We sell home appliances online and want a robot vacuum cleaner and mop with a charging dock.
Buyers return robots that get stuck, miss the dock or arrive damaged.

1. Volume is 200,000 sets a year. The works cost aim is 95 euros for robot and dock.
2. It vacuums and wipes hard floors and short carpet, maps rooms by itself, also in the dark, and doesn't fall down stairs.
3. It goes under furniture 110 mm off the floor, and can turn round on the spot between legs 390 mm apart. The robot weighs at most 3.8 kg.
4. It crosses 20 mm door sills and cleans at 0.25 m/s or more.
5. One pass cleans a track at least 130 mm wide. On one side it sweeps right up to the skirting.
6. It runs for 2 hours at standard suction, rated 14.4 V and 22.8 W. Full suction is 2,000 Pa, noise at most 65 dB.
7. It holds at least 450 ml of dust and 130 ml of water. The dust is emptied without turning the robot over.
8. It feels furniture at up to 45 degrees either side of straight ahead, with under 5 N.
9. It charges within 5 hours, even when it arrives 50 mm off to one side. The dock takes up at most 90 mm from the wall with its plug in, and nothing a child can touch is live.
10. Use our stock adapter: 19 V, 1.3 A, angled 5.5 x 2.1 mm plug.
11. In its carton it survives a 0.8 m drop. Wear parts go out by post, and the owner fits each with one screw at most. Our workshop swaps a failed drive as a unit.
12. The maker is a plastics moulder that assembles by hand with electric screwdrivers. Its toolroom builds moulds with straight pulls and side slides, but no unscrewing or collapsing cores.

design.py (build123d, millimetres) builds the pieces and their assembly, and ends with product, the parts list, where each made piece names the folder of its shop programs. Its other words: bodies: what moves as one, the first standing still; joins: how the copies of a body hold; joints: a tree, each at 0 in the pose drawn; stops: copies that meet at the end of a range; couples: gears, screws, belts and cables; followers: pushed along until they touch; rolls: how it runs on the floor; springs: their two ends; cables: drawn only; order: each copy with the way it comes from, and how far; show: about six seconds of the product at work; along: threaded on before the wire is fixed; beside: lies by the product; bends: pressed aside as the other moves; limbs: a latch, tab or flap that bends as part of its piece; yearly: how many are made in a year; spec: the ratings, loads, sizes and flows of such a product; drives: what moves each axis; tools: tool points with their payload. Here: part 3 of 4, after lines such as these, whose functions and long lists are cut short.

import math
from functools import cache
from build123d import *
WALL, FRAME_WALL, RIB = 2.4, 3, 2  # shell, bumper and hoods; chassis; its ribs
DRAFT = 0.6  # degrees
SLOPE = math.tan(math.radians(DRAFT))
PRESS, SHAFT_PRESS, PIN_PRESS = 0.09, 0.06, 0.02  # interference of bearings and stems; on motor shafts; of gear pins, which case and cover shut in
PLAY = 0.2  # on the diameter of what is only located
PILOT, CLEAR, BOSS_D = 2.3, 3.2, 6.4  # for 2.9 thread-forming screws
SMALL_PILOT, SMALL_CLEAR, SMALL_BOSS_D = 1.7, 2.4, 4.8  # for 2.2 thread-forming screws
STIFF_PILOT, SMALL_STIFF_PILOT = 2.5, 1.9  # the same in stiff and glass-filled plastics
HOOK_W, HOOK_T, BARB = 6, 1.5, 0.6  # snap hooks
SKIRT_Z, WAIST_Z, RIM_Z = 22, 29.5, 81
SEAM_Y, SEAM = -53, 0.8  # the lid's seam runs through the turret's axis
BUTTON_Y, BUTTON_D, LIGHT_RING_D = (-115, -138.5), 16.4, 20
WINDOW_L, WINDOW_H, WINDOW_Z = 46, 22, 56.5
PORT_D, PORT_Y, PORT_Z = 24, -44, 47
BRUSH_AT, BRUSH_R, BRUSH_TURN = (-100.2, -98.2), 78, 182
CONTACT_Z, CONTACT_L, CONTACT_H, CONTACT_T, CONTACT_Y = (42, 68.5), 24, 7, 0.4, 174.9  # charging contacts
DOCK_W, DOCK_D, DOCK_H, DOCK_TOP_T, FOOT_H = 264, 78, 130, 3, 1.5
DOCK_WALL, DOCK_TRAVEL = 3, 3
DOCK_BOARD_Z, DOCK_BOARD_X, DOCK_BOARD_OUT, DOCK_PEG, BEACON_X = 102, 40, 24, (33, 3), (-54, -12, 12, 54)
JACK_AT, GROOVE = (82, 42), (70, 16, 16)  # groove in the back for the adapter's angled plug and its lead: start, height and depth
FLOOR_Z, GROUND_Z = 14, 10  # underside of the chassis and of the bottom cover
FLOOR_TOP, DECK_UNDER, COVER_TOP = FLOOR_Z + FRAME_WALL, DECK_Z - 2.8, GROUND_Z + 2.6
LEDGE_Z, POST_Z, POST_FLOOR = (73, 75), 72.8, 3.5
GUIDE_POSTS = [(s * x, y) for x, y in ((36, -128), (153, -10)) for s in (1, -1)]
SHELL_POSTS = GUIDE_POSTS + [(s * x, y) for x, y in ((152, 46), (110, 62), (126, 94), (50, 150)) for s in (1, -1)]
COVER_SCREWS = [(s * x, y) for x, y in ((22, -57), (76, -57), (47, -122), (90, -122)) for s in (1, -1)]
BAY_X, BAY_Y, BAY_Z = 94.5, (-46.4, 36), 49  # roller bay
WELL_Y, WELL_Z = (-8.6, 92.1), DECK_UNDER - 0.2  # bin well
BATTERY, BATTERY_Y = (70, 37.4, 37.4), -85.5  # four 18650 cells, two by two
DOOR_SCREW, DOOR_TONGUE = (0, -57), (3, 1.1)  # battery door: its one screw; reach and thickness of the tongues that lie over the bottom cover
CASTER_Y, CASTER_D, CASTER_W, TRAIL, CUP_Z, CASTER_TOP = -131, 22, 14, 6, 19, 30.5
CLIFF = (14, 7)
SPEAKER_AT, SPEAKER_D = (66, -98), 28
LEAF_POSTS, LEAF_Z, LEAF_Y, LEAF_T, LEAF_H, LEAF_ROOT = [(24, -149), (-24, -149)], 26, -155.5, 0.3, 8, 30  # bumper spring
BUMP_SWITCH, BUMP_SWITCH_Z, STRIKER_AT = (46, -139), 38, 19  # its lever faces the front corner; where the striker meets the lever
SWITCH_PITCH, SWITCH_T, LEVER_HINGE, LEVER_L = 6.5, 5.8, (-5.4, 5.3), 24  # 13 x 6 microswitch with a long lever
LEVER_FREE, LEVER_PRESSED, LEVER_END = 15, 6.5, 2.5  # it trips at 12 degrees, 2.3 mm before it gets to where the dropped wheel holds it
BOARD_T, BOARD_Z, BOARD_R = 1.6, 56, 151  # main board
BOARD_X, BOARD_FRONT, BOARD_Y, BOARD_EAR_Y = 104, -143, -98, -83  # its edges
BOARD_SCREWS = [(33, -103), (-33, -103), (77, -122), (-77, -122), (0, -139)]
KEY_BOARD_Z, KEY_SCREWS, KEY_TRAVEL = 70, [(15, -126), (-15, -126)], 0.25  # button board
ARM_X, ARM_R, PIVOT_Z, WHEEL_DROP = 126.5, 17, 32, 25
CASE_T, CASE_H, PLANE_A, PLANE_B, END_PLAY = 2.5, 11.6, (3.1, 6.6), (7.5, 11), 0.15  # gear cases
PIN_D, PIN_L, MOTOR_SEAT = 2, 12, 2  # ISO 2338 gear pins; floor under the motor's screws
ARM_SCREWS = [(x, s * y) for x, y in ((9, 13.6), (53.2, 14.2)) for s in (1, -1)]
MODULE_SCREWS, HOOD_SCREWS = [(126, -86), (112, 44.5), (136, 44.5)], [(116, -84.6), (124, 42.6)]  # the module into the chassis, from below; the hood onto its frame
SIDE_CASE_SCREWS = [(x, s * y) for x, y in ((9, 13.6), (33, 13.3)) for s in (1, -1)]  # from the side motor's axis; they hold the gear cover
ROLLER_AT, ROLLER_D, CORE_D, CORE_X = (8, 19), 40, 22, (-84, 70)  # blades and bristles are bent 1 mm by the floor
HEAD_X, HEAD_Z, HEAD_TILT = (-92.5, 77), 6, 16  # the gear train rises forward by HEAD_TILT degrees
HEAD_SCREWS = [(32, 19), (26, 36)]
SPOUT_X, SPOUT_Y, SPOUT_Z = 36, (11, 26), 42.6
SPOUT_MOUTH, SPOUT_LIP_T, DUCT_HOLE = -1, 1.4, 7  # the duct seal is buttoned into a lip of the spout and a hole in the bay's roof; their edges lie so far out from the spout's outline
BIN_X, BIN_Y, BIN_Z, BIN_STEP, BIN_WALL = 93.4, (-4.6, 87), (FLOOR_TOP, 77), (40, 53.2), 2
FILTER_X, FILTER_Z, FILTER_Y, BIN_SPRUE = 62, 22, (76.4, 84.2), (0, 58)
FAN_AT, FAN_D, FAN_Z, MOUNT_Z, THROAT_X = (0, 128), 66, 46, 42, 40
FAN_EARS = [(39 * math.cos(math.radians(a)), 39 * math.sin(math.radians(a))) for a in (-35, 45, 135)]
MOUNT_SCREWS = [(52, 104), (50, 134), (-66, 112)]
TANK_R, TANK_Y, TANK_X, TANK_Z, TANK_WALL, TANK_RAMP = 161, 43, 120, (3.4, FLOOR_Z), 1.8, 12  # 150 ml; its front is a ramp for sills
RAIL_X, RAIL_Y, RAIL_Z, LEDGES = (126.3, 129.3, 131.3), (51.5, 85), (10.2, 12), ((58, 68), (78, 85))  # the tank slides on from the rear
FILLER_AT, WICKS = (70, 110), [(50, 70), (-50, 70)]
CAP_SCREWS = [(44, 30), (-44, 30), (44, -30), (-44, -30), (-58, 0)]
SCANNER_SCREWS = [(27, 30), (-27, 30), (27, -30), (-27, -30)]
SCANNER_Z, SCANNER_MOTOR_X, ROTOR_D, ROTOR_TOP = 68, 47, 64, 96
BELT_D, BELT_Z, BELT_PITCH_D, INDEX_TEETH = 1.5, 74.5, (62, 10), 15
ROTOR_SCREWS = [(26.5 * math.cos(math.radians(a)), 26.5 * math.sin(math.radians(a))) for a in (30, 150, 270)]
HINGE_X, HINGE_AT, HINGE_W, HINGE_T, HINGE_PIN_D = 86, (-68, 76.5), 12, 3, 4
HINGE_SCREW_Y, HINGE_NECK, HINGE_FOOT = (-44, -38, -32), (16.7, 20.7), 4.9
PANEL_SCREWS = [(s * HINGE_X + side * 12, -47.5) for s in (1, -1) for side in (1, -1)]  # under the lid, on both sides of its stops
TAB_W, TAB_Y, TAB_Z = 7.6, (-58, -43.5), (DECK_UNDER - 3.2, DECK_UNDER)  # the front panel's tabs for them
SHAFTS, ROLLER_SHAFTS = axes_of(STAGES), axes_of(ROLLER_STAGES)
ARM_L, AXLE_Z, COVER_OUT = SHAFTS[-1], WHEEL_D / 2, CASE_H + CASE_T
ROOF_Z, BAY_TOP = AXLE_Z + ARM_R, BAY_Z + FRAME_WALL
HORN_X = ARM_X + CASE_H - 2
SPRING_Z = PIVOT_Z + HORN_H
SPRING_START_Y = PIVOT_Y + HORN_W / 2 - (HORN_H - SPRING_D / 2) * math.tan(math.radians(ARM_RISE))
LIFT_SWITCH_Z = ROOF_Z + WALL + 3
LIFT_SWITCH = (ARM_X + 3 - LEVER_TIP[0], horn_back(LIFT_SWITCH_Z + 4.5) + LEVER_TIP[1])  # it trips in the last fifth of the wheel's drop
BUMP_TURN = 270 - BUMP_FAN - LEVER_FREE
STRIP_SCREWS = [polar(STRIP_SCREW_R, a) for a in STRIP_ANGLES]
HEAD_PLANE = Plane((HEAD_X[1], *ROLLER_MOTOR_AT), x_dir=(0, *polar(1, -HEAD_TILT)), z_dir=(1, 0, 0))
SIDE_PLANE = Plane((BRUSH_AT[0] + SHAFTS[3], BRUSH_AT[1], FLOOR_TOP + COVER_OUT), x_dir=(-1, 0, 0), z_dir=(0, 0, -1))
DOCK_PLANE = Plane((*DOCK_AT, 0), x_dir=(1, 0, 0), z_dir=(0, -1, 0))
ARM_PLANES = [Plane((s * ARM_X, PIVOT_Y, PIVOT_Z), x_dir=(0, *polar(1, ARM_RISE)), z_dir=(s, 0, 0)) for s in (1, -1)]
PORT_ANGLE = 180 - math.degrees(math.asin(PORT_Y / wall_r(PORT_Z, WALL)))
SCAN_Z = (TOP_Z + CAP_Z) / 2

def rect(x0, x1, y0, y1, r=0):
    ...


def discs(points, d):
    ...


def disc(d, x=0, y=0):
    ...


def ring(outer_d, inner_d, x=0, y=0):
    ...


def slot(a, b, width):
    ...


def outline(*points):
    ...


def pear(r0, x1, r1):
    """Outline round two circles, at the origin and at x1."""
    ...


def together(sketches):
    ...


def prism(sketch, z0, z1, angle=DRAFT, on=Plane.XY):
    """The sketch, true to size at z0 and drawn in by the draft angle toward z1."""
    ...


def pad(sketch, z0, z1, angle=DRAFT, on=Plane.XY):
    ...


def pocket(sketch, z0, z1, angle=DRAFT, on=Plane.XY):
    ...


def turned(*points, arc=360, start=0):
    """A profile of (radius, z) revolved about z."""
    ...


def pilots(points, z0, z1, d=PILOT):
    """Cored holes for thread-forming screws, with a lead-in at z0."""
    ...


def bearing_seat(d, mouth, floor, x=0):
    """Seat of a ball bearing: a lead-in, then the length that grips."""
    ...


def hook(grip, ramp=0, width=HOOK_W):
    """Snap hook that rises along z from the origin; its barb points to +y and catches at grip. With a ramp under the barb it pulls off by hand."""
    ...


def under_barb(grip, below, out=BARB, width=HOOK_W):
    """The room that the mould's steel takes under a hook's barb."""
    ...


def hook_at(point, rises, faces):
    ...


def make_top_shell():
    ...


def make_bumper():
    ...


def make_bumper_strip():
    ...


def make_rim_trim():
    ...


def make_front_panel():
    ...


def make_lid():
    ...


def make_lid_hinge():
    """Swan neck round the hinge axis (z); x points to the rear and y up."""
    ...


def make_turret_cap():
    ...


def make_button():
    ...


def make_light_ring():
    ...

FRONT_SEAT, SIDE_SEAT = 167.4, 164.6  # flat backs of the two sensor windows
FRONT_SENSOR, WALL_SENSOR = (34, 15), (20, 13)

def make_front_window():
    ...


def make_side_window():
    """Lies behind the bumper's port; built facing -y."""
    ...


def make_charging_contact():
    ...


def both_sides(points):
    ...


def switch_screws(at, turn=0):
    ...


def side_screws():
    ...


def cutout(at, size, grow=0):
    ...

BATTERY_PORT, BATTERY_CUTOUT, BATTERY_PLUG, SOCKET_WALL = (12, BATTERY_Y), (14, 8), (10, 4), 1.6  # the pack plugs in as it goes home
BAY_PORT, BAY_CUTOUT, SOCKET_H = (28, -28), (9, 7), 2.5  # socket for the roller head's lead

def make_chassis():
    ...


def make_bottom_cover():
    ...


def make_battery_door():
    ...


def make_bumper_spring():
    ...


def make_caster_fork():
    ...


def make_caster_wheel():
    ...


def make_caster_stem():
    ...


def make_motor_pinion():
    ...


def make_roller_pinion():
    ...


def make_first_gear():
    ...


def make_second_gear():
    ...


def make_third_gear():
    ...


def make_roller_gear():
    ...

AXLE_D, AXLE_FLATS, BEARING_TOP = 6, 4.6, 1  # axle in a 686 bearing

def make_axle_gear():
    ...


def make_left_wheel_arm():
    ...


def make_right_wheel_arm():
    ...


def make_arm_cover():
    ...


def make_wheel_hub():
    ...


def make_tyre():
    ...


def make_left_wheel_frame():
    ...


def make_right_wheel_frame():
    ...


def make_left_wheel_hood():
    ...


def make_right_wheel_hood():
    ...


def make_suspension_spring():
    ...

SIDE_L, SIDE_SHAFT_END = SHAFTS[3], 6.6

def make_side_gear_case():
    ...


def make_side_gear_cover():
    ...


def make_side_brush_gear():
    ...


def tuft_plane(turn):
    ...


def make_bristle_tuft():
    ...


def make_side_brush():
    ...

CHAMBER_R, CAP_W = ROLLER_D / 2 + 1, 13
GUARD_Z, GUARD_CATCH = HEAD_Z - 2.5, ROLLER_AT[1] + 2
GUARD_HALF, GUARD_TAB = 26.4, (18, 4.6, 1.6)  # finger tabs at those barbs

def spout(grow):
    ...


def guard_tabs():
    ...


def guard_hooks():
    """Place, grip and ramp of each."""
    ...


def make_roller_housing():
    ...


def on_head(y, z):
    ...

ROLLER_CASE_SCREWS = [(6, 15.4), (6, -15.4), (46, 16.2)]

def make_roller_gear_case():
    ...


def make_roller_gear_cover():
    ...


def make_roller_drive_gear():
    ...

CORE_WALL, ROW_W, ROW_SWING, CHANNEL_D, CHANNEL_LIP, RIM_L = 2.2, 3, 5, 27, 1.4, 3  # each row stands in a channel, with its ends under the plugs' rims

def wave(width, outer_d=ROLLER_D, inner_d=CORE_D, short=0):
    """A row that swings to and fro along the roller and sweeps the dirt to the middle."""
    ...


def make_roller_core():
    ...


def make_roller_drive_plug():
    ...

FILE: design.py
@cache
def make_roller_end_cap():
    """Holds the idle bearing; z = 0 is the bearing's inner face."""
    with BuildPart() as cap:
        pad(rect(-CAP_W / 2 - 2, CAP_W / 2 + 2, -CAP_W / 2 - 2, CAP_W / 2 + 2, 2), 0, 3.4)
        pad(rect(-CAP_W / 2, CAP_W / 2, -CAP_W / 2, CAP_W / 2), 3.4, 6.2, 0)
        pocket(disc(9 - PRESS), 0, 4, 0)
        pocket(disc(7), 4, 4.6, 0)
    return cap.part


@cache
def make_roller_blade():
    with BuildPart() as blade:
        add([wave(1.6, short=RIM_L + 0.5), wave(ROW_W, CHANNEL_D)])
    return blade.part


@cache
def make_bristle_row():
    with BuildPart() as row:
        add([wave(ROW_W - 0.1, short=RIM_L + 0.5), wave(ROW_W - 0.1, CHANNEL_D, short=0.2)])
    return row.part


@cache
def make_roller_guard():
    (x0, x1), (y, z) = HEAD_X, ROLLER_AT
    with BuildPart() as guard:
        extrude(Plane.XY.offset(GUARD_Z) * rect(x0, x1 - 0.3, y - GUARD_HALF, y + GUARD_HALF, 2), HEAD_Z - GUARD_Z)
        chamfer(guard.faces().sort_by(Axis.Z)[0].edges().sort_by(Axis.Y)[0], 1.2)
        pad(guard_tabs(), GUARD_Z + GUARD_TAB[2], GUARD_Z, 0)
        pocket(rect(CORE_X[0] - 3, CORE_X[1] + 3, y - 16.5, y + 16.5, 2), GUARD_Z, HEAD_Z, 0)
        pad(rect(x0 + 0.1, x0 + 2.1, y - CAP_W / 2, y + CAP_W / 2), HEAD_Z, z - CAP_W / 2 - 0.05)  # saddle under the end cap
        pad(together([rect(x0 + 2.4, x0 + 4.4, y + s * 11, y + s * 16) for s in (1, -1)]), HEAD_Z, HEAD_Z + 3, 0)  # they stand behind the housing's end wall
        add([place * under_barb(grip, 3, 1.2) for place, grip, _ in guard_hooks()], mode=Mode.SUBTRACT)
        add([place * hook(grip, ramp) for place, grip, ramp in guard_hooks()])
    return guard.part


SQUEEGEE = [(0, 0), (6, 0), (6, -1), (1.6, -1), (0.6, -GUARD_Z), (-0.4, -GUARD_Z)]  # section: the head's weight rests its edge on the floor
SQUEEGEE_L = 156


@cache
def make_squeegee():
    with BuildPart() as lip:
        extrude(Plane.YZ * outline(*SQUEEGEE), SQUEEGEE_L / 2, both=True)
    return lip.part


LIP_Z = (BIN_STEP[1] - 0.1, BIN_STEP[1] + 0.5)  # rim of the flared lip, which the bin's weight bends down
DUCT_T, DUCT_FOLD_R, DUCT_GRIP = 0.5, 4, 0.1  # wall and radius of the fold that rolls as the head floats; both grooves grip their edges


@cache
def make_duct_seal():
    """Silicone of 40 Shore A. Its section runs round the spout's outline, with x outward."""
    bore, neck, low, high = SPOUT_MOUTH - 0.8, SPOUT_MOUTH + DUCT_GRIP, SPOUT_Z - SPOUT_LIP_T + DUCT_GRIP, SPOUT_Z - DUCT_GRIP
    throat, edge, under, over = DUCT_HOLE - 1.2, DUCT_HOLE + DUCT_GRIP, BAY_Z + DUCT_GRIP, BAY_TOP - DUCT_GRIP
    r = DUCT_FOLD_R + DUCT_T / 2
    x, z = bore + r, BAY_TOP - r
    with BuildPart() as duct:
        with BuildSketch(Plane.YZ.shift_origin((0, SPOUT_Y[1], 0))):
            add(ring(2 * r, 2 * (r - DUCT_T), x, z) & (rect(bore, x, z, BAY_TOP) + rect(x, edge, BAY_Z, BAY_TOP)))  # fold
            add(outline((bore, z), (bore, low - 1.3), (neck - 0.2, low - 1.3), (neck + 0.8, low - 0.5), (neck + 0.8, low), (neck, low), (neck, high), (neck + 1.1, high), (neck + 1.1, high + 0.7),
                        (bore + DUCT_T, high + 0.7), (bore + DUCT_T, z)))  # collar, with a bead under the spout's lip
            add(outline((throat, under - 1), (edge, under - 1), (edge + 0.8, under - 0.3), (edge + 0.8, under), (edge, under), (edge, over), (edge + 0.7, over), (DUCT_HOLE + 3, LIP_Z[0]), (DUCT_HOLE + 3, LIP_Z[1]),
                        (edge + 0.5, over + 0.7), (throat, over + 0.7)))  # throat, with a bead under the roof and the lip for the bin
        sweep(path=spout(0).wire())
    return duct.part


# ---- Bin, fan mount, tank
BIN_HINGE, KNUCKLE_X, KNUCKLE_R, KNUCKLE_ROOM = (86.2, 76.4), (72.5, 78), 2.6, 3  # the lid turns on two pins at the rear corners
BIN_PIN_L, LIP_PLAY = 20, 0.25  # the pins are tight in the lid and run in the bin; room round the lid's sealing lip
BIN_OPEN = 135 - math.degrees(math.acos(KNUCKLE_ROOM / KNUCKLE_R / math.sqrt(2)))  # the heels of its knuckles meet the bin
LATCH_W, LATCH_NICHE, LATCH_Y, LATCH_GRIP, LATCH_PRESS = 14, (10, 5.2), -2.7, 17, 4  # one press latch in the middle of the front
LATCH = hook_at((0, LATCH_Y, BIN_Z[1]), (0, 0, -1), (0, -1, 0))
FLAP, FLAP_Y, FLAP_PEGS, FLAP_OPEN = (82, 27.6, 0.8), 3.4, [(30, 5.6), (-30, 5.6)], 55  # the air lifts it off the inlet
FLAP_Z = BIN_STEP[1] + BIN_WALL
CATCH_X, CATCH_Z = (FILTER_X + 0.4, FILTER_X + 3.6), (67, 72)  # the filter's spring catches stand in two windows of the bin


def bin_outline(inset=0):
    niches = [rect(s * (KNUCKLE_X[0] - inset), s * 100, BIN_HINGE[0] - KNUCKLE_ROOM - inset, 100) for s in (1, -1)]
    niches.append(rect(-LATCH_NICHE[0] - inset, LATCH_NICHE[0] + inset, -20, BIN_Y[0] + LATCH_NICHE[1] + inset))
    return (rect(inset - BIN_X, BIN_X - inset, BIN_Y[0] + inset, 100, 4 - inset) & rect(-100, 100, -20, BIN_Y[1] - inset)) - together(niches)


def filter_notch():
    return prism(rect(-FILTER_X - 0.1, FILTER_X + 0.1, BIN_Y[1] - 4, BIN_Y[1] + 1), FILTER_Z, BIN_Z[1], -DRAFT)


def lid_rebate():
    """Room for the lid's rear edge as it swings down."""
    return prism(rect(-KNUCKLE_X[0] + 1, KNUCKLE_X[0] - 1, BIN_HINGE[0] - 0.1, BIN_Y[1] + 1), BIN_HINGE[1] - 0.6, BIN_Z[1], 0)


def catch_windows(out):
    return prism(together([rect(s * FILTER_X, s * (CATCH_X[1] + 0.3), *CATCH_Z) for s in (1, -1)]), -FILTER_Y[1], -BIN_Y[1] - out, 0, Plane.XZ)


def latch_bridge(top=3):
    """The bar across the latch's niche; its upper inner edge leads the barb in."""
    z, front, back = BIN_Z[1] - LATCH_GRIP + 0.05, BIN_Y[0] + 0.2, LATCH_Y - 0.1
    return prism(outline((front, z), (back, z), (back, z + 0.6), (back - 0.8, z + top), (front, z + top)), -LATCH_NICHE[0] - 1, LATCH_NICHE[0] + 1, 0, Plane.YZ)


def along_hinge(section, x0, x1):
    return [prism(section, s * x0, s * x1, 0, Plane.YZ) for s in (1, -1)]


@cache
def make_dust_bin():
    (bottom, top), (step_y, step_z), (y, z) = BIN_Z, BIN_STEP, BIN_HINGE
    with BuildPart() as room:
        pad(bin_outline(BIN_WALL), top, bottom + BIN_WALL)
        pocket(rect(-100, 100, -20, step_y + BIN_WALL), bottom, FLAP_Z)
        for side in (1, -1):  # guides of the filter
            pocket(rect(side * (FILTER_X + 4.2), side * (FILTER_X + 6), FILTER_Y[0] - 1, BIN_Y[1]) + rect(side * (FILTER_X - 1), side * (FILTER_X + 6), FILTER_Y[0] - 2, FILTER_Y[0] - 0.2), top, bottom, -0.5)
        pocket(rect(-FILTER_X - 5, FILTER_X + 5, FILTER_Y[0] - 1, FILTER_Y[0] + 1.6), bottom, FILTER_Z)
    with BuildPart() as bin_:
        pad(bin_outline(), top, bottom)
        pocket(rect(-100, 100, -20, step_y), bottom, step_z)
        add(room.part, mode=Mode.SUBTRACT)
        pocket(spout(3), step_z, FLAP_Z)
        pad(discs(FLAP_PEGS, 2.4), FLAP_Z, FLAP_Z + 1.6, 0)
        add([filter_notch(), lid_rebate(), catch_windows(1)], mode=Mode.SUBTRACT)
        add([latch_bridge(), *along_hinge(disc(2 * KNUCKLE_R, y, z) + rect(y - KNUCKLE_ROOM - 0.6, y, z - KNUCKLE_R, top), KNUCKLE_X[0] - 1, KNUCKLE_X[1])])
        add(along_hinge(disc(PIN_D + PLAY, y, z), BIN_X - BIN_PIN_L - 0.6, KNUCKLE_X[1]), mode=Mode.SUBTRACT)
    return bin_.part


@cache
def make_bin_lid():
    top, (y, z), r = BIN_Z[1], BIN_HINGE, KNUCKLE_R
    grips = lambda grow: together([rect(-22 - grow, 22 + grow, y - 6 - grow, y + 6 + grow, 4 + grow) for y in (44, 62)])
    notches = together([rect(s * (KNUCKLE_X[0] - 1.4), s * (KNUCKLE_X[1] + 0.4), y - KNUCKLE_ROOM, 100) for s in (1, -1)])
    with BuildPart() as lid:
        extrude(Plane.XY.offset(top) * ((rect(-BIN_X, BIN_X, BIN_Y[0], 100, 4) & rect(-100, 100, -20, y)) - notches), 2)
        pad((bin_outline(BIN_WALL + LIP_PLAY) - bin_outline(BIN_WALL + LIP_PLAY + 1.4)) & rect(-100, 100, -20, FILTER_Y[0] - 3), top, top - 2, 0)  # sealing lip
        pad(grips(1.8), top, top - 10)
        pocket(grips(0), top + 2, top - 8.2)
        add(along_hinge(disc(2 * r, y, z) + rect(y - r, y, z, top + 2) + rect(y, y + r, z - r, z), KNUCKLE_X[1] + 0.4, BIN_X))
        add(along_hinge(disc(PIN_D - PIN_PRESS, y, z), KNUCKLE_X[1], BIN_X), mode=Mode.SUBTRACT)
        add(LATCH * under_barb(LATCH_GRIP, 3, 3, LATCH_W), mode=Mode.SUBTRACT)
        add(LATCH * hook(LATCH_GRIP, width=LATCH_W))
    return lid.part


@cache
def make_inlet_flap():
    width, length, thick = FLAP
    with BuildPart() as flap:
        extrude(rect(-width / 2, width / 2, FLAP_Y, FLAP_Y + length, 3) - discs(FLAP_PEGS, 2.4), thick)
    return flap.part


GASKET_T, FILTER_BACK = 5, 85.7  # the foam is squeezed by a third


@cache
def make_filter_gasket():
    with BuildPart() as gasket:
        extrude(rect(1 - FILTER_X, FILTER_X - 1, FILTER_Z + 0.4, BIN_Z[1] - 0.4, 2) - rect(6 - FILTER_X, FILTER_X - 6, FILTER_Z + 5.4, BIN_Z[1] - 5.4, 2), GASKET_T)
    return gasket.part


DUCT_WALLS = [[(-38, 94), (-92, 94), (-114, 122)], [(-41, 121), (-64, 154)]]  # exhaust duct
MOUNT_TOP, FAN_INLET, FAN_SEAL_T = MOUNT_Z + 2, 32, 3
MOUNT_LAP, LAP_DRAFT = 8, 3  # the mount's upright laps the well's rear wall on both sides, so the fan draws no air past its edges
UPRIGHT_X = THROAT_X - 0.2 - (WELL_Z - MOUNT_Z) * (math.tan(math.radians(LAP_DRAFT)) - SLOPE)  # half its width at the foot; its head fills the wall's notch


def beside_upright(x, y0, y1):
    """A wedge on each side, from x out to the end of the lap."""
    return prism(together([rect(s * x, s * (THROAT_X + MOUNT_LAP), y0, y1) for s in (1, -1)]), MOUNT_Z, WELL_Z, LAP_DRAFT)


@cache
def make_fan_mount():
    ears = [(FAN_AT[0] + x, FAN_AT[1] + y) for x, y in FAN_EARS]
    front = WELL_Y[1] - FRAME_WALL
    foot, head = [WELL_Y[1] - (z - FLOOR_Z) * SLOPE for z in (MOUNT_Z, WELL_Z)]  # the back of the well's wall
    with BuildPart() as mount:
        plan = outline((58, WELL_Y[1] + 0.2), (58, 138), (42, 144), (38, 168), (-38, 168), (-42, 143), (-52, 140), (-62, 160), (-118, 124), (-94, WELL_Y[1] + 0.2)) & disc(2 * 167.5)
        extrude(Plane.XY.offset(MOUNT_Z) * (plan + rect(-UPRIGHT_X, UPRIGHT_X, front, front + 4) - rect(-20, 20, 163, 170)), MOUNT_TOP - MOUNT_Z)
        upright = prism(outline((front - 0.3, MOUNT_Z), (front + 3, MOUNT_Z), (front + 2.5, WELL_Z), (front + 0.05, WELL_Z)), -60, 60, 0, Plane.YZ)
        add(upright & prism(rect(-UPRIGHT_X, UPRIGHT_X, 80, 100), MOUNT_Z, WELL_Z, -LAP_DRAFT))
        laps = prism(outline((foot, MOUNT_Z), (foot + RIB, MOUNT_Z), (head + RIB, WELL_Z), (head, WELL_Z)), -60, 60, 0, Plane.YZ)
        add(laps & beside_upright(UPRIGHT_X - RIB, 80, 100))
        for line in DUCT_WALLS:
            add([prism(slot(a, b, 2.2), MOUNT_TOP, POST_Z - 0.4) for a, b in zip(line, line[1:])])
        pad(discs(ears, BOSS_D), MOUNT_TOP, FAN_Z + 8)
        pilots(ears, FAN_Z + 8, MOUNT_TOP, STIFF_PILOT)
        pocket(disc(FAN_INLET + 4, *FAN_AT) + discs(MOUNT_SCREWS, CLEAR), MOUNT_Z, MOUNT_TOP, 0)
    return mount.part


@cache
def make_fan_seal():
    with BuildPart() as seal:
        extrude(ring(FAN_INLET + 20, FAN_INLET + 4), FAN_SEAL_T)
    return seal.part


EXHAUST_FOAM = (58, 28, 6)


@cache
def make_exhaust_foam():
    with BuildPart() as foam:
        extrude(rect(-EXHAUST_FOAM[0] / 2, EXHAUST_FOAM[0] / 2, 0, EXHAUST_FOAM[1], 1), EXHAUST_FOAM[2])
    return foam.part


def tank_outline(inset=0):
    with BuildSketch() as plan:
        add(disc(2 * (TANK_R - inset)) & rect(inset - TANK_X, TANK_X - inset, TANK_Y + inset, 200))
        fillet(plan.vertices().group_by(Axis.Y)[0], 6 - inset)
    return plan.sketch


FILLER_D, WICK_D, PLUG_TAB, FINGER_DISH = 10, 6, 16, 28
TANK_LATCH_T, TANK_BARB, TANK_LATCH_Y, THUMB_Y = 2.4, 0.8, (53, 56), (87, 100)  # thickness, catch, root and thumb pad of its two latches


def tank_body(inset, z0):
    """The tank from z0 to its rim, or with an inset the room in it."""
    low, high = TANK_Z[0], TANK_Z[1] - TANK_WALL
    back = inset * math.hypot(TANK_RAMP, high - low) / (high - low)
    ramp = prism(outline((TANK_Y + back - 0.6, high), (TANK_Y + TANK_RAMP + back, low), (0, low), (0, high)), -140, 140, 0, Plane.YZ)
    return prism(tank_outline(inset) if inset else tank_outline() + tank_latch_roots(), high, z0) - ramp


def tank_latch_roots():
    return together([rect(s * (TANK_X - 1), s * (RAIL_X[0] - 0.3), *TANK_LATCH_Y) for s in (1, -1)])


def tank_latches():
    """Arms along both sides; a square barb stands before each rail's rear ledge until the thumb pads are pressed in."""
    out, catch, (y0, y1) = RAIL_X[0] - 0.2, LEDGES[1][0] - 0.1, THUMB_Y
    arm = [(out - TANK_LATCH_T, TANK_LATCH_Y[1] - 1), (out, TANK_LATCH_Y[1] - 1), (out, catch - 6), (RAIL_X[0] + TANK_BARB, catch - 1), (RAIL_X[0] + TANK_BARB, catch), (out, catch),
           (out, y0), (out + 1, y0 + 1), (out + 1, y1), (out - TANK_LATCH_T, y1)]
    return together([outline(*[(s * x, y) for x, y in arm]) for s in (1, -1)])


@cache
def make_water_tank():
    low, high = TANK_Z[0], TANK_Z[1] - TANK_WALL
    with BuildPart() as tank:
        add(tank_body(0, low))
        pad(tank_latches(), RAIL_Z[1] - 0.2, low)
        add(tank_body(TANK_WALL, low + TANK_WALL), mode=Mode.SUBTRACT)
        pad(together([rect(x - 0.6, x + 0.6, TANK_Y + 17, TANK_Y + 55) for x in (-90, -30, 30, 90)]), low + TANK_WALL, high)  # baffles
        pad(discs(WICKS, WICK_D + 3), low + TANK_WALL, low + 3, 0)
        pocket(discs(WICKS, WICK_D), low, low + 3, 0)
    return tank.part


@cache
def make_tank_lid():
    low, high = TANK_Z[1] - TANK_WALL, TANK_Z[1]
    x, y = FILLER_AT
    dish = lambda grow, start=0: slot((x + start, y), (x + FINGER_DISH - FILLER_D / 2 - 3, y), FILLER_D + 6 + 2 * grow)
    with BuildPart() as lid:
        extrude(Plane.XY.offset(low) * (tank_outline(0.1) + rect(0.2 - RAIL_X[1], RAIL_X[1] - 0.2, RAIL_Y[0] + RIB + 0.1, RAIL_Y[1], 2)), TANK_WALL)  # its wings run in the rails
        pad((tank_outline(TANK_WALL + 0.1) - tank_outline(TANK_WALL + 1.3)) & rect(-140, 140, TANK_Y + 6, 200), low, low - 1.2, 0)  # tongue that locates it for welding
        # seat of the plug, and a dish for the finger under its tab
        pad(dish(1.5), low, low - 1.6, 0)
        pad(dish(1.5, FILLER_D + 6), low - 1.6, low - 3.4, 0)
        pocket(dish(0), high, low, 0)
        pocket(dish(0, FILLER_D + 6), low, low - 1.8, 0)
        pocket(disc(FILLER_D, x, y), low, low - 1.6, 0)
    return lid.part


@cache
def make_filler_plug():
    r = FILLER_D / 2
    with BuildPart() as plug:
        revolve(Plane.XZ * outline((0, 1.3), (r + 2.4, 1.3), (r + 2.4, 0), (r + 0.2, 0), (r + 0.2, -2.6), (r - 0.4, -3.4), (r - 1.6, -3.4), (r - 1.5, -0.2), (0, -0.2)), Axis.Z)
        pad(slot((r, 0), (PLUG_TAB - 4, 0), 8), 0, 1.3, 0)  # pull tab
    return plug.part


PAD_T, PILE = 3, 0.8  # the cloth is thicker by PILE than its room between floor and tapes, so it presses on the floor


@cache
def make_mop_pad():
    with BuildPart() as cloth:
        extrude(tank_outline(1) & rect(-140, 140, TANK_Y + TANK_RAMP + 1, 200), PAD_T + PILE)
    return cloth.part


# ---- Laser unit: its axis is z
BEARING_Z, PLATTER_Z = SCANNER_Z - 1.2, (BELT_Z - 1, BELT_Z + 1.7)  # 6803 bearing

LINK_SCREWS, LINK_Z, FORK_R = [(0, 19), (0, -19)], SCANNER_Z - 4, 22
HEAD_BOARD_SCREWS, LINK_SOCKETS = [(16, -12), (-16, -12)], [(-10, -13), (17, -7)]


@cache
def make_scanner_base():
    top = SCANNER_Z + 2
    plan = lambda inset: pear(ROTOR_D / 2 + 2.6 - inset, SCANNER_MOTOR_X, 14.5 - inset)
    with BuildPart() as base:
        pad(plan(0) + together([slot((0.7 * x, 0.7 * y), (x, y), 7) for x, y in SCANNER_SCREWS]), SCANNER_Z, top, 2)
        pad(plan(0.4) - plan(1.9) - discs(SCANNER_SCREWS, 6.4), top, top + 1.8, 2)
        pad(disc(30), top, BEARING_Z + 5, 2)
        pad(disc(30), SCANNER_Z, BEARING_Z - 1.4, 2)
        pad(discs(LINK_SCREWS, SMALL_BOSS_D), SCANNER_Z, LINK_Z)
        bearing_seat(26, BEARING_Z + 5, BEARING_Z)
        pocket(disc(23), BEARING_Z, BEARING_Z - 1.4, 0)
        pocket(discs(SCANNER_SCREWS, CLEAR) + disc(6.1, SCANNER_MOTOR_X, 0) + discs([(SCANNER_MOTOR_X, s * 8.5) for s in (1, -1)], 2.3) + rect(-FORK_R - 3.6, -FORK_R + 3.6, -2.4, 2.4), SCANNER_Z, top, 0)
        pilots(LINK_SCREWS, LINK_Z, top, SMALL_PILOT)
    return base.part


@cache
def make_scanner_platter():
    low, high = PLATTER_Z
    r, seat = BELT_PITCH_D[0] / 2 - BELT_D / 2, 8.5 + PRESS / 2
    with BuildPart() as platter:
        add(turned((6.5, BEARING_Z), (seat - 0.2, BEARING_Z), (seat, BEARING_Z + 2.1), (seat, BEARING_Z + 5), (9.5, BEARING_Z + 5), (9.7, low), (r - 1.8, low), (r - 1.8, low - 1.2), (ROTOR_D / 2, low - 1.2), (ROTOR_D / 2 - 0.05, low), (r + 0.015, low + 0.1), (r - 0.015, high), (6.6, high)))
        teeth = [Rot(0, 0, 360 * k / INDEX_TEETH) * rect(FORK_R - 0.6, FORK_R + 0.6, -w, w) for k, w in enumerate([1] + [2.3] * (INDEX_TEETH - 1))]  # the narrow one marks zero
        pad(together(teeth), low, low - 2.9, 0)
        pad(discs(ROTOR_SCREWS, SMALL_BOSS_D), high, high + 9)
        pad(discs(HEAD_BOARD_SCREWS, SMALL_BOSS_D), high, high + 3, 0)
        pilots(ROTOR_SCREWS, high + 9, high + 0.4, SMALL_PILOT)
        pilots(HEAD_BOARD_SCREWS, high + 3, low, SMALL_PILOT)
    return platter.part


@cache
def make_scanner_cover():
    r, low = ROTOR_D / 2, PLATTER_Z[1]
    with BuildPart() as cover:
        add(turned((r - 2.2, low), (r, low), (r - 0.3, ROTOR_TOP - 1), (r - 1.3, ROTOR_TOP), (0, ROTOR_TOP), (0, ROTOR_TOP - 1.8), (r - 2.4, ROTOR_TOP - 1.8)))
        pad(discs(ROTOR_SCREWS, 7.6), ROTOR_TOP - 1.8, low + 9)
        pocket(discs(ROTOR_SCREWS, 4.8), ROTOR_TOP, low + 11)
        pocket(discs(ROTOR_SCREWS, SMALL_CLEAR), low + 9, low + 11, 0)
        pocket(discs([(x, SCAN_Z) for x in (-11, 11)], 8), -r - 1, -24, 1, Plane.XZ)  # for the laser and the lens
    return cover.part


@cache
def make_scanner_pulley():
    r = BELT_PITCH_D[1] / 2 - BELT_D / 2
    with BuildPart() as pulley:
        revolve(Plane.XZ * outline((1 - SHAFT_PRESS / 2, -2.1), (r + 1.4, -1.9), (r + 1.4, -1.1), (r, -0.8), (r, 0.8), (r + 1.4, 1.1), (r + 1.4, 1.9), (1 - SHAFT_PRESS / 2, 2.1)), Axis.Z)
    return pulley.part


# ---- Circuit boards, bare
def main_board_outline():
    with BuildSketch() as plan:
        add(disc(2 * BOARD_R) & together([rect(-BOARD_X, BOARD_X, BOARD_FRONT, BOARD_Y), *[rect(s * 72, s * BOARD_X, BOARD_Y, BOARD_EAR_Y) for s in (1, -1)]]))
        fillet(plan.vertices(), 2)
    return plan.sketch


POST_HOLE_D = 13
ENCODER_D, ENCODER_BORE, KEY_BOARD, DOCK_BOARD = 24, 7.6, (40, -147, -106), (124, 24)


@cache
def make_main_board():
    with BuildPart() as board:
        extrude(main_board_outline() - discs(BOARD_SCREWS, CLEAR) - discs(GUIDE_POSTS[:2], POST_HOLE_D), BOARD_T)
    return board.part


@cache
def make_button_board():
    with BuildPart() as board:
        extrude(rect(-KEY_BOARD[0] / 2, KEY_BOARD[0] / 2, *KEY_BOARD[1:], 2) - discs(KEY_SCREWS, CLEAR), BOARD_T)
    return board.part


@cache
def make_encoder_board():
    with BuildPart() as board:
        extrude(ring(ENCODER_D, ENCODER_BORE) - discs(both_sides([(MOTORS["370"][-1], 0)]), 2), BOARD_T)
    return board.part


@cache
def make_dock_board():
    with BuildPart() as board:
        extrude(rect(-DOCK_BOARD[0] / 2, DOCK_BOARD[0] / 2, -DOCK_BOARD[1] / 2, DOCK_BOARD[1] / 2, 2) - discs(both_sides([(DOCK_BOARD_X, 0)]), CLEAR) - discs(both_sides([(DOCK_PEG[0], 0)]), DOCK_PEG[1]), BOARD_T)
    return board.part


# ---- Bought parts and units
def pan_screw(d, length, head_d, head_h, pointed=True):
    tip = [(0.1 * d, -length), (d / 2, 0.8 * d - length)] if pointed else [(0.38 * d, -length), (d / 2, 0.12 * d - length)]
    with BuildPart() as screw:
        revolve(Plane.XZ * outline((0, -length), *tip, (d / 2, 0), (head_d / 2, 0), (head_d / 2, 0.55 * head_h), (0.32 * head_d, head_h), (0, head_h)), Axis.Z)
        pocket(rect(-0.25 * head_d, 0.25 * head_d, -0.3, 0.3) + rect(-0.3, 0.3, -0.25 * head_d, 0.25 * head_d), head_h, 0.45 * head_h, 0)
    return screw.part


@cache
def make_screw(length):
    return pan_screw(2.9, length, 5.5, 2.4)


@cache
def make_small_screw(length):
    return pan_screw(2.2, length, 4.2, 1.8)


@cache
def make_switch_screw():
    return pan_screw(2, 10, 3.8, 1.66)


@cache
def make_motor_screw(d, length):
    return pan_screw(d, length, *{2: (4, 1.6), 2.5: (5, 2.1), 3: (5.6, 2.4)}[d], pointed=False)


@cache
def make_pin(d, length):
    with BuildPart() as pin:
        extrude(disc(d), length)
        chamfer(pin.edges().filter_by(GeomType.CIRCLE), d / 10)
    return pin.part


BEARINGS = {"684": (4, 5.6, 9, 4), "686": (6, 8.2, 13, 5), "688": (8, 10.6, 16, 5), "6803": (17, 19.9, 26, 5)}  # bore, inner ring, outside, width


@cache
def make_bearing_ring(size, outer):
    bore, land, outside, width = BEARINGS[size]
    with BuildPart() as race:
        extrude(ring(outside, land + 0.1) if outer else ring(land, bore), width)
    return race.part


MOTORS = {  # can, its length, boss, shaft, its end, thread, thread and terminal from the middle
    "370": (24.4, 30.8, 6.4, 2, 7.5, 3, 8.5, 8.5), "385": (27.7, 37.8, 10, 2.3, 9, 2.5, 8, 9),
    "500": (32, 19.5, 6.4, 2, 7.5, 2.5, 12.5, 10.5), "300": (24.4, 12.3, 6, 2, 8, 2, 8.5, 8)}
TAB_L, ENCODER_GAP = 2.5, 0.5


@cache
def make_motor(size):
    can, length, boss, shaft, _, thread, pitch, tab = MOTORS[size]
    with BuildPart() as motor:
        extrude(disc(can), -length)
        fillet(motor.faces().sort_by(Axis.Z)[-1].edges(), 0.9)
        extrude(disc(boss), 1.2)
        pad(disc(boss), -length, -length - 2, 0)
        pad(rect(tab - 0.2, tab + 0.2, -0.8, 0.8) + rect(-tab - 0.2, -tab + 0.2, -0.8, 0.8), -length, -length - TAB_L, 0)
        pocket(discs([(0, pitch), (0, -pitch)], thread), 0, -4, 0)
        pocket(disc(shaft + 0.04), 2, -length - 2, 0)
    return motor.part


@cache
def make_motor_shaft(size, tail=0):
    _, length, _, shaft, end, *_ = MOTORS[size]
    with BuildPart() as rod:
        extrude(Plane.XY.offset(end) * disc(shaft), -end - length - 2 - tail)
        chamfer(rod.edges().filter_by(GeomType.CIRCLE), 0.2)
    return rod.part


@cache
def make_encoder_magnet():
    with BuildPart() as magnet:
        extrude(ring(12, 2 - SHAFT_PRESS), 2.5)
    return magnet.part


@cache
def make_switch_case():
    with BuildPart() as case:
        extrude(rect(-6.4, 6.4, -1.5, 5), SWITCH_T)
        chamfer(case.edges().filter_by(Axis.Z), 0.4)
        pad(together([rect(x - 0.25, x + 0.25, -5, -1.5) for x in (-5.08, 0, 5.08)]), 2.3, 3.5, 0)
        pocket(discs([(s * SWITCH_PITCH / 2, 0) for s in (1, -1)], 2.1), 0, SWITCH_T, 0)
        pocket(disc(1.3, *LEVER_HINGE), 1.2, 4.6, 0)
    return case.part


@cache
def make_switch_lever():
    with BuildPart() as lever:
        extrude(Plane.XY.offset(1.3) * (disc(1.2) + rect(0, LEVER_L, -0.15, 0.15)), 3.2)
    return lever.part


@cache
def make_key_body():
    with BuildPart() as body:
        extrude(rect(-3, 3, -3, 3), 3.5)
        pad(together([rect(-4.5, 4.5, y - 0.35, y + 0.35) for y in (2.25, -2.25)]), 0, 0.3, 0)
        pocket(disc(3.6), 3.5, 2 - KEY_TRAVEL, 0)
    return body.part


@cache
def make_key_plunger():
    with BuildPart() as plunger:
        extrude(Plane.XY.offset(2) * disc(3.5), 3)
    return plunger.part


@cache
def make_battery():
    length, width, high = BATTERY
    with BuildPart() as pack:
        extrude(Plane.YZ * rect(-width / 2, width / 2, 0, high, 9), length / 2, both=True)
        fillet(pack.faces().filter_by(Axis.X).edges(), 2.5)
        pad(cutout((BATTERY_PORT[0], 0), BATTERY_PLUG), high, high + 4.5, 0)
        chamfer(pack.faces().sort_by(Axis.Z)[-1].edges(), 0.8)
    return pack.part


def barbs(x, catch, tip, width):
    """The two catches of a snap-in part, on its faces at x and -x."""
    return [prism(outline((s * (x - 0.3), catch), (s * (x + BARB), catch), (s * x, tip), (s * (x - 0.3), tip)), -width / 2, width / 2, 0, Plane.XZ) for s in (1, -1)]


def panel_socket(cutout, wall, below, mouth):
    """Snaps into a wall whose top lies on z = 0; the plug enters from below."""
    x, y = (cutout[0] - PLAY) / 2, (cutout[1] - PLAY) / 2
    with BuildPart() as socket:
        pad(rect(-x, x, -y, y, 1), -below, SOCKET_H, 0)
        pad(rect(-x - 1.2, x + 1.2, -y - 1.2, y + 1.2, 1), 0, 1, 0)
        add(barbs(x, -wall - 0.05, -below, 4))
        pocket(rect(-mouth[0] / 2, mouth[0] / 2, -mouth[1] / 2, mouth[1] / 2), -below, 1, 0)
    return socket.part


@cache
def make_battery_socket():
    return panel_socket(BATTERY_CUTOUT, SOCKET_WALL, FRAME_WALL + 0.4, [size + PLAY for size in BATTERY_PLUG])


@cache
def make_roller_socket():
    return panel_socket(BAY_CUTOUT, FRAME_WALL, FRAME_WALL + 3, (5.5, 3.5))


@cache
def make_cliff_sensor():
    x, y, nose = (CLIFF[0] - PLAY) / 2, (CLIFF[1] - PLAY) / 2, FLOOR_Z - 1.2
    with BuildPart() as sensor:
        pad(rect(-x, x, -y, y, 1.5), nose, FLOOR_TOP, 0)
        add(barbs(x, FLOOR_Z - 0.05, nose, 3.6))
        pad(rect(-x - 0.8, x + 0.8, -y - 0.6, y + 0.6, 1.5), FLOOR_TOP, FLOOR_TOP + 8, 0)
        pocket(discs([(3.4, 0), (-3.4, 0)], 4), nose, nose + 1, 0)
    return sensor.part


def sensor_block(size, corner, z, face, depth, eyes):
    w, h = (size[0] - PLAY) / 2, (size[1] - PLAY) / 2
    with BuildPart() as sensor:
        extrude(Plane.XZ.offset(face) * rect(-w, w, z - h, z + h, corner), -depth)
        pocket(discs([(x, z) for x in eyes], 5), face, face - 1, 0, Plane.XZ)
    return sensor.part


@cache
def make_front_sensor():
    return sensor_block(FRONT_SENSOR, 5, WINDOW_Z, FRONT_SEAT + 3, 11, (-10, 0, 10))


@cache
def make_wall_sensor():
    return sensor_block(WALL_SENSOR, 3, PORT_Z, SIDE_SEAT + 1.8, 9, (-4.5, 4.5))


@cache
def make_speaker():
    r = SPEAKER_D / 2
    with BuildPart() as speaker:
        revolve(Plane.XZ * outline((0, 1.6), (r - 2, 0.4), (r - 2, 0), (r, 0), (r, 1.4), (11, 3.2), (6.75, 3.2), (6.75, 5), (0, 5)), Axis.Z)
    return speaker.part


FAN_H, FAN_OUTLET = 20, 40


@cache
def make_fan_housing():
    r = FAN_D / 2
    with BuildPart() as fan:
        extrude(disc(FAN_D) + rect(-FAN_OUTLET, 0, 0.4 - r, -10), FAN_H)
        pad(together([slot((0.8 * x, 0.8 * y), (x, y), 7) for x, y in FAN_EARS]), 8, 10, 0)
        add(turned((0, FAN_H), (24, FAN_H), (20, FAN_H + 3), (13, FAN_H + 3), (13, FAN_H + 6.5), (0, FAN_H + 6.5)))  # brushless motor with its driver
        pocket(disc(FAN_D - 3) + rect(-FAN_OUTLET, 0, 1.9 - r, -11.5), 1.5, FAN_H - 1.5, 0)
        pocket(disc(FAN_INLET) + discs(FAN_EARS, CLEAR), 0, 10, 0)
        pocket(disc(3.06), FAN_H - 1.5, FAN_H + 5, 0)
    return fan.part


@cache
def make_impeller():
    with BuildPart() as impeller:
        extrude(Plane.XY.offset(FAN_H - 4) * disc(54), 1.5)
        pad(together([Rot(0, 0, 40 * k) * Location((14, 0, 0), 50) * rect(0, 15, -0.5, 0.5) for k in range(9)]), 3, FAN_H - 4, 0)
        pad(disc(8), FAN_H - 9, FAN_H - 4, 0)
        pad(disc(3), FAN_H - 4, FAN_H + 5, 0)
    return impeller.part


@cache
def make_filter():
    (front, back), top = FILTER_Y, BIN_Z[1]
    with BuildPart() as cartridge:
        extrude(Plane.XY.offset(FILTER_Z) * rect(-FILTER_X - 3.6, FILTER_X + 3.6, front + 0.4, back), top - FILTER_Z)
        pad(outline((back, top), (FILTER_BACK, top), (FILTER_BACK - (top - FILTER_Z) * SLOPE, FILTER_Z), (back, FILTER_Z)), -FILTER_X, FILTER_X, 0, Plane.YZ)  # leans as the well's wall does
        for side in (1, -1):  # the frame's edges follow the draft of the bin's guides
            pad(outline((front - 0.1, top), (front + 1, top), (front + 1, FILTER_Z), (front + 0.38, FILTER_Z)), side * (FILTER_X - 1), side * (FILTER_X + 3.6), 0, Plane.YZ)
            # spring catch
            (x0, x1), (low, high) = [side * x for x in CATCH_X], CATCH_Z
            pocket(rect(side * FILTER_X, x1, back - 2.8, back) - rect(x0, x1, back - 1.2, back), high - 16, high + 1.6, 0)
            pocket(rect(x0, x1, back - 1.2, back), high + 0.8, high + 1.6, 0)
            pad(outline((back, low + 0.2), (back + 1.35, high - 1.1), (back + 1.35, high - 0.7), (back, high + 0.65)), x0, x1, 0, Plane.YZ)
        pitch, count = 4.5, 25
        for y, way in ((front + 0.4, 1), (FILTER_BACK, -1)):  # pleats
            shift = (way > 0) * pitch / 2 - pitch * count / 2
            pocket(together([outline((shift + k * pitch + 0.3, y), (shift + (k + 1) * pitch - 0.3, y), (shift + (k + 0.5) * pitch, y + way * 7)) for k in range(count - (way > 0))]), FILTER_Z + 5.4, top - 5.4, 0)
    return cartridge.part


@cache
def make_scanner_link():
    with BuildPart() as link:
        extrude(Plane.XY.offset(LINK_Z) * (disc(52) - discs(LINK_SCREWS, SMALL_CLEAR)), -1.2)
        pad(together([cutout(at, (8, 4)) for at in LINK_SOCKETS]), LINK_Z - 1.2, LINK_Z - 4.2, 0)  # for the lead from the main board, and for the motor's
        pad(disc(10), LINK_Z, BEARING_Z + 5, 0)  # primary coil round the optical link
        pad(rect(-FORK_R - 3.3, -FORK_R + 3.3, -2.2, 2.2), LINK_Z, PLATTER_Z[0] - 0.7, 0)
        pocket(rect(-FORK_R - 1.3, -FORK_R + 1.3, -3, 3), PLATTER_Z[0] - 3.3, PLATTER_Z[0], 0)
    return link.part


@cache
def make_laser_head():
    low = PLATTER_Z[1] + 3
    with BuildPart() as head:
        extrude(Plane.XY.offset(low) * (rect(-18.6, 18.6, -15, 21, 2) - discs(HEAD_BOARD_SCREWS, SMALL_CLEAR)), 1.2)
        pad(disc(10), low, BEARING_Z + 5.6, 0)  # secondary coil
        pad(rect(-16, 16, -4, 14, 1), low + 1.2, SCAN_Z + 5, 0)
        pad(discs([(11, SCAN_Z), (-11, SCAN_Z)], 7), -14, -25, 0, Plane.XZ)
    return head.part


@cache
def make_belt():
    (r1, r2), c = [d / 2 for d in BELT_PITCH_D], SCANNER_MOTOR_X
    path = pear(r1, c, r2).wire()
    with BuildPart() as belt:
        with BuildSketch(Plane(path @ 0, z_dir=path % 0)):
            Circle(BELT_D / 2)
        sweep(path=path)
    return belt.part


@cache
def make_wick():
    with BuildPart() as wick:
        extrude(disc(WICK_D + 0.2), 4)
    return wick.part


@cache
def make_tape():
    with BuildPart() as tape:
        extrude(rect(-20, 20, -10, 10, 2), TANK_Z[0] - PAD_T)
    return tape.part


@cache
def make_foot():
    with BuildPart() as foot:
        revolve(Plane.XZ * outline((0, 0), (6, 0), (5, -FOOT_H), (0, -FOOT_H)), Axis.Z)
    return foot.part


@cache
def make_jack():
    with BuildPart() as jack:
        revolve(Plane.XZ * outline((1, 0), (1, -8), (2.8, -8), (2.8, 2), (5.5, 2), (5.5, 0), (4, 0), (4, -12), (0, -12), (0, 0)), Axis.Z)
        catch = outline((3.5, -DOCK_WALL - 0.05), (4.6, -DOCK_WALL - 0.05), (3.5, -DOCK_WALL - 5))
        for side in (Plane.XZ, Plane.XZ.rotated((0, 0, 180))):
            extrude(side * catch, 1.2, both=True)
    return jack.part


# ---- Places of the copies
DOWN = Rot(180, 0, 0)
TURRET = Pos(0, SEAM_Y)
ARMS = [plane.location for plane in ARM_PLANES]
HEAD, SIDE, DOCK = HEAD_PLANE.location, SIDE_PLANE.location, DOCK_PLANE.location
ROLLER = Plane((0, *ROLLER_AT), x_dir=HEAD_PLANE.x_dir, z_dir=(1, 0, 0)).location
END_CAP = Plane((CORE_X[0] - 2.6, *ROLLER_AT), x_dir=(0, 1, 0), z_dir=(-1, 0, 0)).location
BRUSH = Location((*BRUSH_AT, 0), BRUSH_TURN)
CASTER = Pos(0, CASTER_Y)
PORT = Rot(0, 0, PORT_ANGLE + 90)
HINGES = [Plane((x, *HINGE_AT), x_dir=(0, 1, 0), z_dir=(1, 0, 0)).location for x in (HINGE_X, -HINGE_X)]
ENCODER = Pos(0, 0, -MOTORS["370"][1] - ENCODER_GAP) * DOWN
SCANNER_MOTOR = TURRET * Pos(SCANNER_MOTOR_X, 0, SCANNER_Z)
SWITCH_SEATS = [(LIFT_SWITCH, 0, LIFT_SWITCH_Z), (BUMP_SWITCH, BUMP_TURN, BUMP_SWITCH_Z)]
SWITCHES = [Pos(*LIFT_SWITCH, LIFT_SWITCH_Z + SWITCH_T) * DOWN, Location((-LIFT_SWITCH[0], LIFT_SWITCH[1], LIFT_SWITCH_Z), 180),  # left, then right
            Location((*BUMP_SWITCH, BUMP_SWITCH_Z), BUMP_TURN), Location((-BUMP_SWITCH[0], BUMP_SWITCH[1], BUMP_SWITCH_Z + SWITCH_T), 180 - BUMP_TURN) * DOWN]
ROWS = (60, 240, 150, 330)  # two blades, two rows of bristles
DUCT_MOUTH = [Vector(*line[-1]) for line in DUCT_WALLS]
FOAM = Plane((DUCT_MOUTH[0] + DUCT_MOUTH[1]) / 2 + Vector(0, 0, MOUNT_TOP), x_dir=DUCT_MOUTH[1] - DUCT_MOUTH[0], z_dir=(DUCT_MOUTH[1] - DUCT_MOUTH[0]).cross(Vector(0, 0, 1))).location
JACK_Z = GROOVE[2] - DOCK_D / 2
SOCKETS = {  # main board: place of each socket's mouth, the way it faces and its series
    "battery": (62, BOARD_Y, 90, "DuraClik"), "dock": (96, BOARD_EAR_Y, 90, "PH"), "left wheel": (81.5, BOARD_EAR_Y, 90, "PH"), "right wheel": (-81.5, BOARD_EAR_Y, 90, "PH"),
    "roller": (-61, BOARD_Y, 90, "DuraClik"), "side brush": (-43, BOARD_Y, 90, "GH"), "fan": (-96.2, BOARD_EAR_Y, 90, "DuraClik"), "scanner": (-10, BOARD_Y, 90, "GH"), "speaker": (43, BOARD_Y, 90, "GH"),
    "left harness": (BOARD_X, -101, 0, "GH"), "right harness": (-BOARD_X, -101, 180, "GH"), "front sensor": (14, BOARD_FRONT, 270, "GH"), "buttons": (-13, BOARD_FRONT, 270, "GH")}
KEY_SOCKET, DOCK_SOCKETS = (-13, KEY_BOARD[1]), [(-24, 0), (24, -6)]
PLUG_Z = BOARD_Z + BOARD_T + 2.2


def screws(points, z, up=False, place=Location()):
    """Places of screws whose heads bear at z; up: they are driven toward +z."""
    return [place * Pos(x, y, z) * (DOWN if up else Location()) for x, y in points]


if __name__ == "__main__":
    assembly = Compound(children=[
        Location() * make_chassis(),  # Chassis-1
        Location() * make_bottom_cover(),  # Bottom cover-1
        Location() * make_battery_door(),  # Battery door-1
        *[place * make_screw(9.5) for place in screws([*COVER_SCREWS, DOOR_SCREW], COVER_TOP, True)],  # Cover screw
        Location() * make_top_shell(),  # Top shell-1
        *[place * make_screw(9.5) for place in screws(SHELL_POSTS, POST_Z - POST_FLOOR, True)],  # Shell screw
        Location() * make_front_panel(),  # Front panel-1
        *[place * make_screw(9.5) for place in screws(PANEL_SCREWS, TAB_Z[1])],  # Panel screw
        Location() * make_lid(),  # Lid-1
        *[place * make_lid_hinge() for place in HINGES],  # Lid hinge
        *[place * make_small_screw(9.5) for place in screws([(x, y) for x in (HINGE_X, -HINGE_X) for y in HINGE_SCREW_Y], LEDGE_Z[1] - HINGE_FOOT, True)],  # Hinge screw
        *[Rot(0, 0, a) * make_rim_trim() for a in (0, 180)],  # Rim trim
        TURRET * make_turret_cap(),  # Turret cap-1
        *[place * make_screw(9.5) for place in screws(CAP_SCREWS, LEDGE_Z[1] + 1.8, place=TURRET)],  # Cap screw
        *[Pos(0, y) * make_button() for y in BUTTON_Y],  # Button
        Pos(0, BUTTON_Y[1]) * make_light_ring(),  # Light ring-1
        Pos(0, 0, KEY_BOARD_Z - BOARD_T) * make_button_board(),  # Button board-1
        *[Pos(0, y, KEY_BOARD_Z) * make_key_body() for y in BUTTON_Y],  # Key switch
        *[Pos(0, y, KEY_BOARD_Z) * make_key_plunger() for y in BUTTON_Y],  # Key plunger
        *[place * make_screw(8) for place in screws(KEY_SCREWS, KEY_BOARD_Z - BOARD_T, True)],  # Button board screw
        *[Plane((0, CONTACT_Y + CONTACT_T, z), x_dir=(1, 0, 0), z_dir=(0, 1, 0)).location * make_charging_contact() for z in CONTACT_Z],  # Charging contact
        # bumper
        Location() * make_bumper(),  # Bumper-1
        Location() * make_bumper_strip(),  # Bumper strip-1
        *[place * make_small_screw(6.5) for place in screws(STRIP_SCREWS, SKIRT_Z - 1.6, True)],  # Strip screw
        Location() * make_front_window(),  # Front window-1
        Location() * make_front_sensor(),  # Front sensor-1
        PORT * make_side_window(),  # Side window-1
        PORT * make_wall_sensor(),  # Wall sensor-1
        Pos(0, LEAF_Y, LEAF_Z) * make_bumper_spring(),  # Bumper spring-1
        *[place * make_screw(8) for place in screws(LEAF_POSTS, LEAF_Z + LEAF_T)],  # Spring screw
        *[place * make_switch_case() for place in SWITCHES],  # Microswitch
        *[place * Location((*LEVER_HINGE, 0), LEVER_FREE) * make_switch_lever() for place in SWITCHES],  # Switch lever
        *[place * make_switch_screw() for at, turn, z in SWITCH_SEATS for place in screws(switch_screws(at, turn), z + SWITCH_T)],  # Switch screw
        # wheel modules
        ARMS[0] * make_left_wheel_arm(),  # Left wheel arm-1
        ARMS[1] * make_right_wheel_arm(),  # Right wheel arm-1
        *[arm * make_arm_cover() for arm in ARMS],  # Arm cover
        *[place * make_small_screw(9.5) for arm in ARMS for place in screws(ARM_SCREWS, COVER_OUT, place=arm)],  # Arm screw
        *[arm * make_motor("370") for arm in ARMS],  # Wheel motor
        *[arm * make_motor_shaft("370", 5) for arm in ARMS],  # Wheel motor shaft
        *[place * make_motor_screw(3, 5) for arm in ARMS for place in screws([(0, 8.5), (0, -8.5)], MOTOR_SEAT, place=arm)],  # Wheel motor screw
        *[arm * ENCODER * Rot(0, 0, a) * make_encoder_board() for arm, a in zip(ARMS, (180, 0))],  # Encoder board
        *[arm * ENCODER * Pos(0, 0, 3.8) * make_encoder_magnet() for arm in ARMS],  # Encoder magnet
        *[case * make_motor_pinion() for case in (*ARMS, SIDE)],  # Motor pinion
        *[case * Pos(SHAFTS[1], 0) * make_first_gear() for case in (*ARMS, SIDE)],  # First gear
        *[case * Pos(SHAFTS[2], 0) * make_second_gear() for case in (*ARMS, SIDE)],  # Second gear
        *[arm * Pos(SHAFTS[3], 0) * make_third_gear() for arm in ARMS],  # Third gear
        *[arm * Pos(ARM_L, 0) * make_axle_gear() for arm in ARMS],  # Axle gear
        *[case * Pos(x, 0, 1) * make_pin(PIN_D, PIN_L) for case, xs in ((ARMS[0], SHAFTS[1:4]), (ARMS[1], SHAFTS[1:4]), (SIDE, SHAFTS[1:3]), (HEAD, ROLLER_SHAFTS[1:2])) for x in xs],  # Gear pin
        *[arm * Pos(ARM_L, 0, BEARING_TOP - 5) * make_bearing_ring("686", True) for arm in ARMS],  # Axle bearing
        *[arm * Pos(ARM_L, 0, BEARING_TOP - 5) * make_bearing_ring("686", False) for arm in ARMS],  # Axle bearing ring
        *[arm * Pos(ARM_L, 0) * make_wheel_hub() for arm in ARMS],  # Wheel hub
        *[arm * Pos(ARM_L, 0) * make_tyre() for arm in ARMS],  # Tyre
        *[arm * Pos(ARM_L, 0, BEARING_TOP - 15.5) * DOWN * make_small_screw(9.5) for arm in ARMS],  # Wheel screw
        Location() * make_left_wheel_hood(),  # Left wheel hood-1
        Location() * make_right_wheel_hood(),  # Right wheel hood-1
        Location() * make_left_wheel_frame(),  # Left wheel frame-1
        Location() * make_right_wheel_frame(),  # Right wheel frame-1
        *[place * make_small_screw(9.5) for place in screws(both_sides(HOOD_SCREWS), PIVOT_Z + WALL)],  # Hood screw
        *[place * make_screw(13) for place in screws(both_sides(MODULE_SCREWS), PIVOT_Z - WALL, True)],  # Module screw
        *[Plane((s * HORN_X, SPRING_START_Y, SPRING_Z), z_dir=(0, 1, 0)).location * make_suspension_spring() for s in (1, -1)],  # Suspension spring
        # caster
        CASTER * make_caster_fork(),  # Caster fork-1
        CASTER * Pos(0, TRAIL, CASTER_D / 2) * Rot(0, 90, 0) * make_caster_wheel(),  # Caster wheel-1
        CASTER * Pos(-10, TRAIL, CASTER_D / 2) * Rot(0, 90, 0) * make_pin(3, 20),  # Caster axle-1
        CASTER * Pos(0, 0, CASTER_TOP + 9.2) * make_caster_stem(),  # Caster stem-1
        # side brush
        SIDE * make_side_gear_case(),  # Side gear case-1
        SIDE * make_side_gear_cover(),  # Side gear cover-1
        *[place * make_small_screw(9.5) for place in screws(SIDE_CASE_SCREWS, COVER_OUT, place=SIDE)],  # Side cover screw
        SIDE * make_motor("500"),  # Side motor-1
        SIDE * make_motor_shaft("500"),  # Side motor shaft-1
        *[place * make_motor_screw(2.5, 5) for case, y in ((SIDE, 12.5), (HEAD, 8)) for place in screws([(0, y), (0, -y)], MOTOR_SEAT, place=case)],  # Brush motor screw
        SIDE * Pos(SIDE_L, 0) * make_side_brush_gear(),  # Side brush gear-1
        *[place * make_screw(9.5) for place in screws(side_screws(), SIDE_PLANE.origin.Z)],  # Side gear screw
        BRUSH * make_side_brush(),  # Side brush-1
        *[BRUSH * tuft_plane(120 * k) * make_bristle_tuft() for k in range(3)],  # Bristle tuft
        BRUSH * Pos(0, 0, SIDE_SHAFT_END - 1.8) * DOWN * make_small_screw(6.5),  # Side brush screw-1
        # roller head
        Location() * make_roller_housing(),  # Roller housing-1
        HEAD * make_roller_gear_case(),  # Roller gear case-1
        HEAD * make_roller_gear_cover(),  # Roller gear cover-1
        *[place * make_small_screw(9.5) for place in screws(ROLLER_CASE_SCREWS, COVER_OUT, place=HEAD) + screws([on_head(*p) for p in HEAD_SCREWS], CASE_T, place=HEAD)],  # Head screw
        HEAD * make_motor("385"),  # Roller motor-1
        HEAD * make_motor_shaft("385"),  # Roller motor shaft-1
        HEAD * make_roller_pinion(),  # Roller pinion-1
        HEAD * Pos(ROLLER_SHAFTS[1], 0) * make_roller_gear(),  # Roller gear-1
        HEAD * Pos(ROLLER_SHAFTS[2], 0) * make_roller_drive_gear(),  # Roller drive gear-1
        HEAD * Pos(ROLLER_SHAFTS[2], 0, BEARING_TOP - 5) * make_bearing_ring("688", True),  # Drive bearing-1
        HEAD * Pos(ROLLER_SHAFTS[2], 0, BEARING_TOP - 5) * make_bearing_ring("688", False),  # Drive bearing ring-1
        ROLLER * Rot(0, 0, ROWS[0]) * make_roller_core(),  # Roller core-1
        ROLLER * Pos(0, 0, CORE_X[1]) * make_roller_drive_plug(),  # Roller drive plug-1
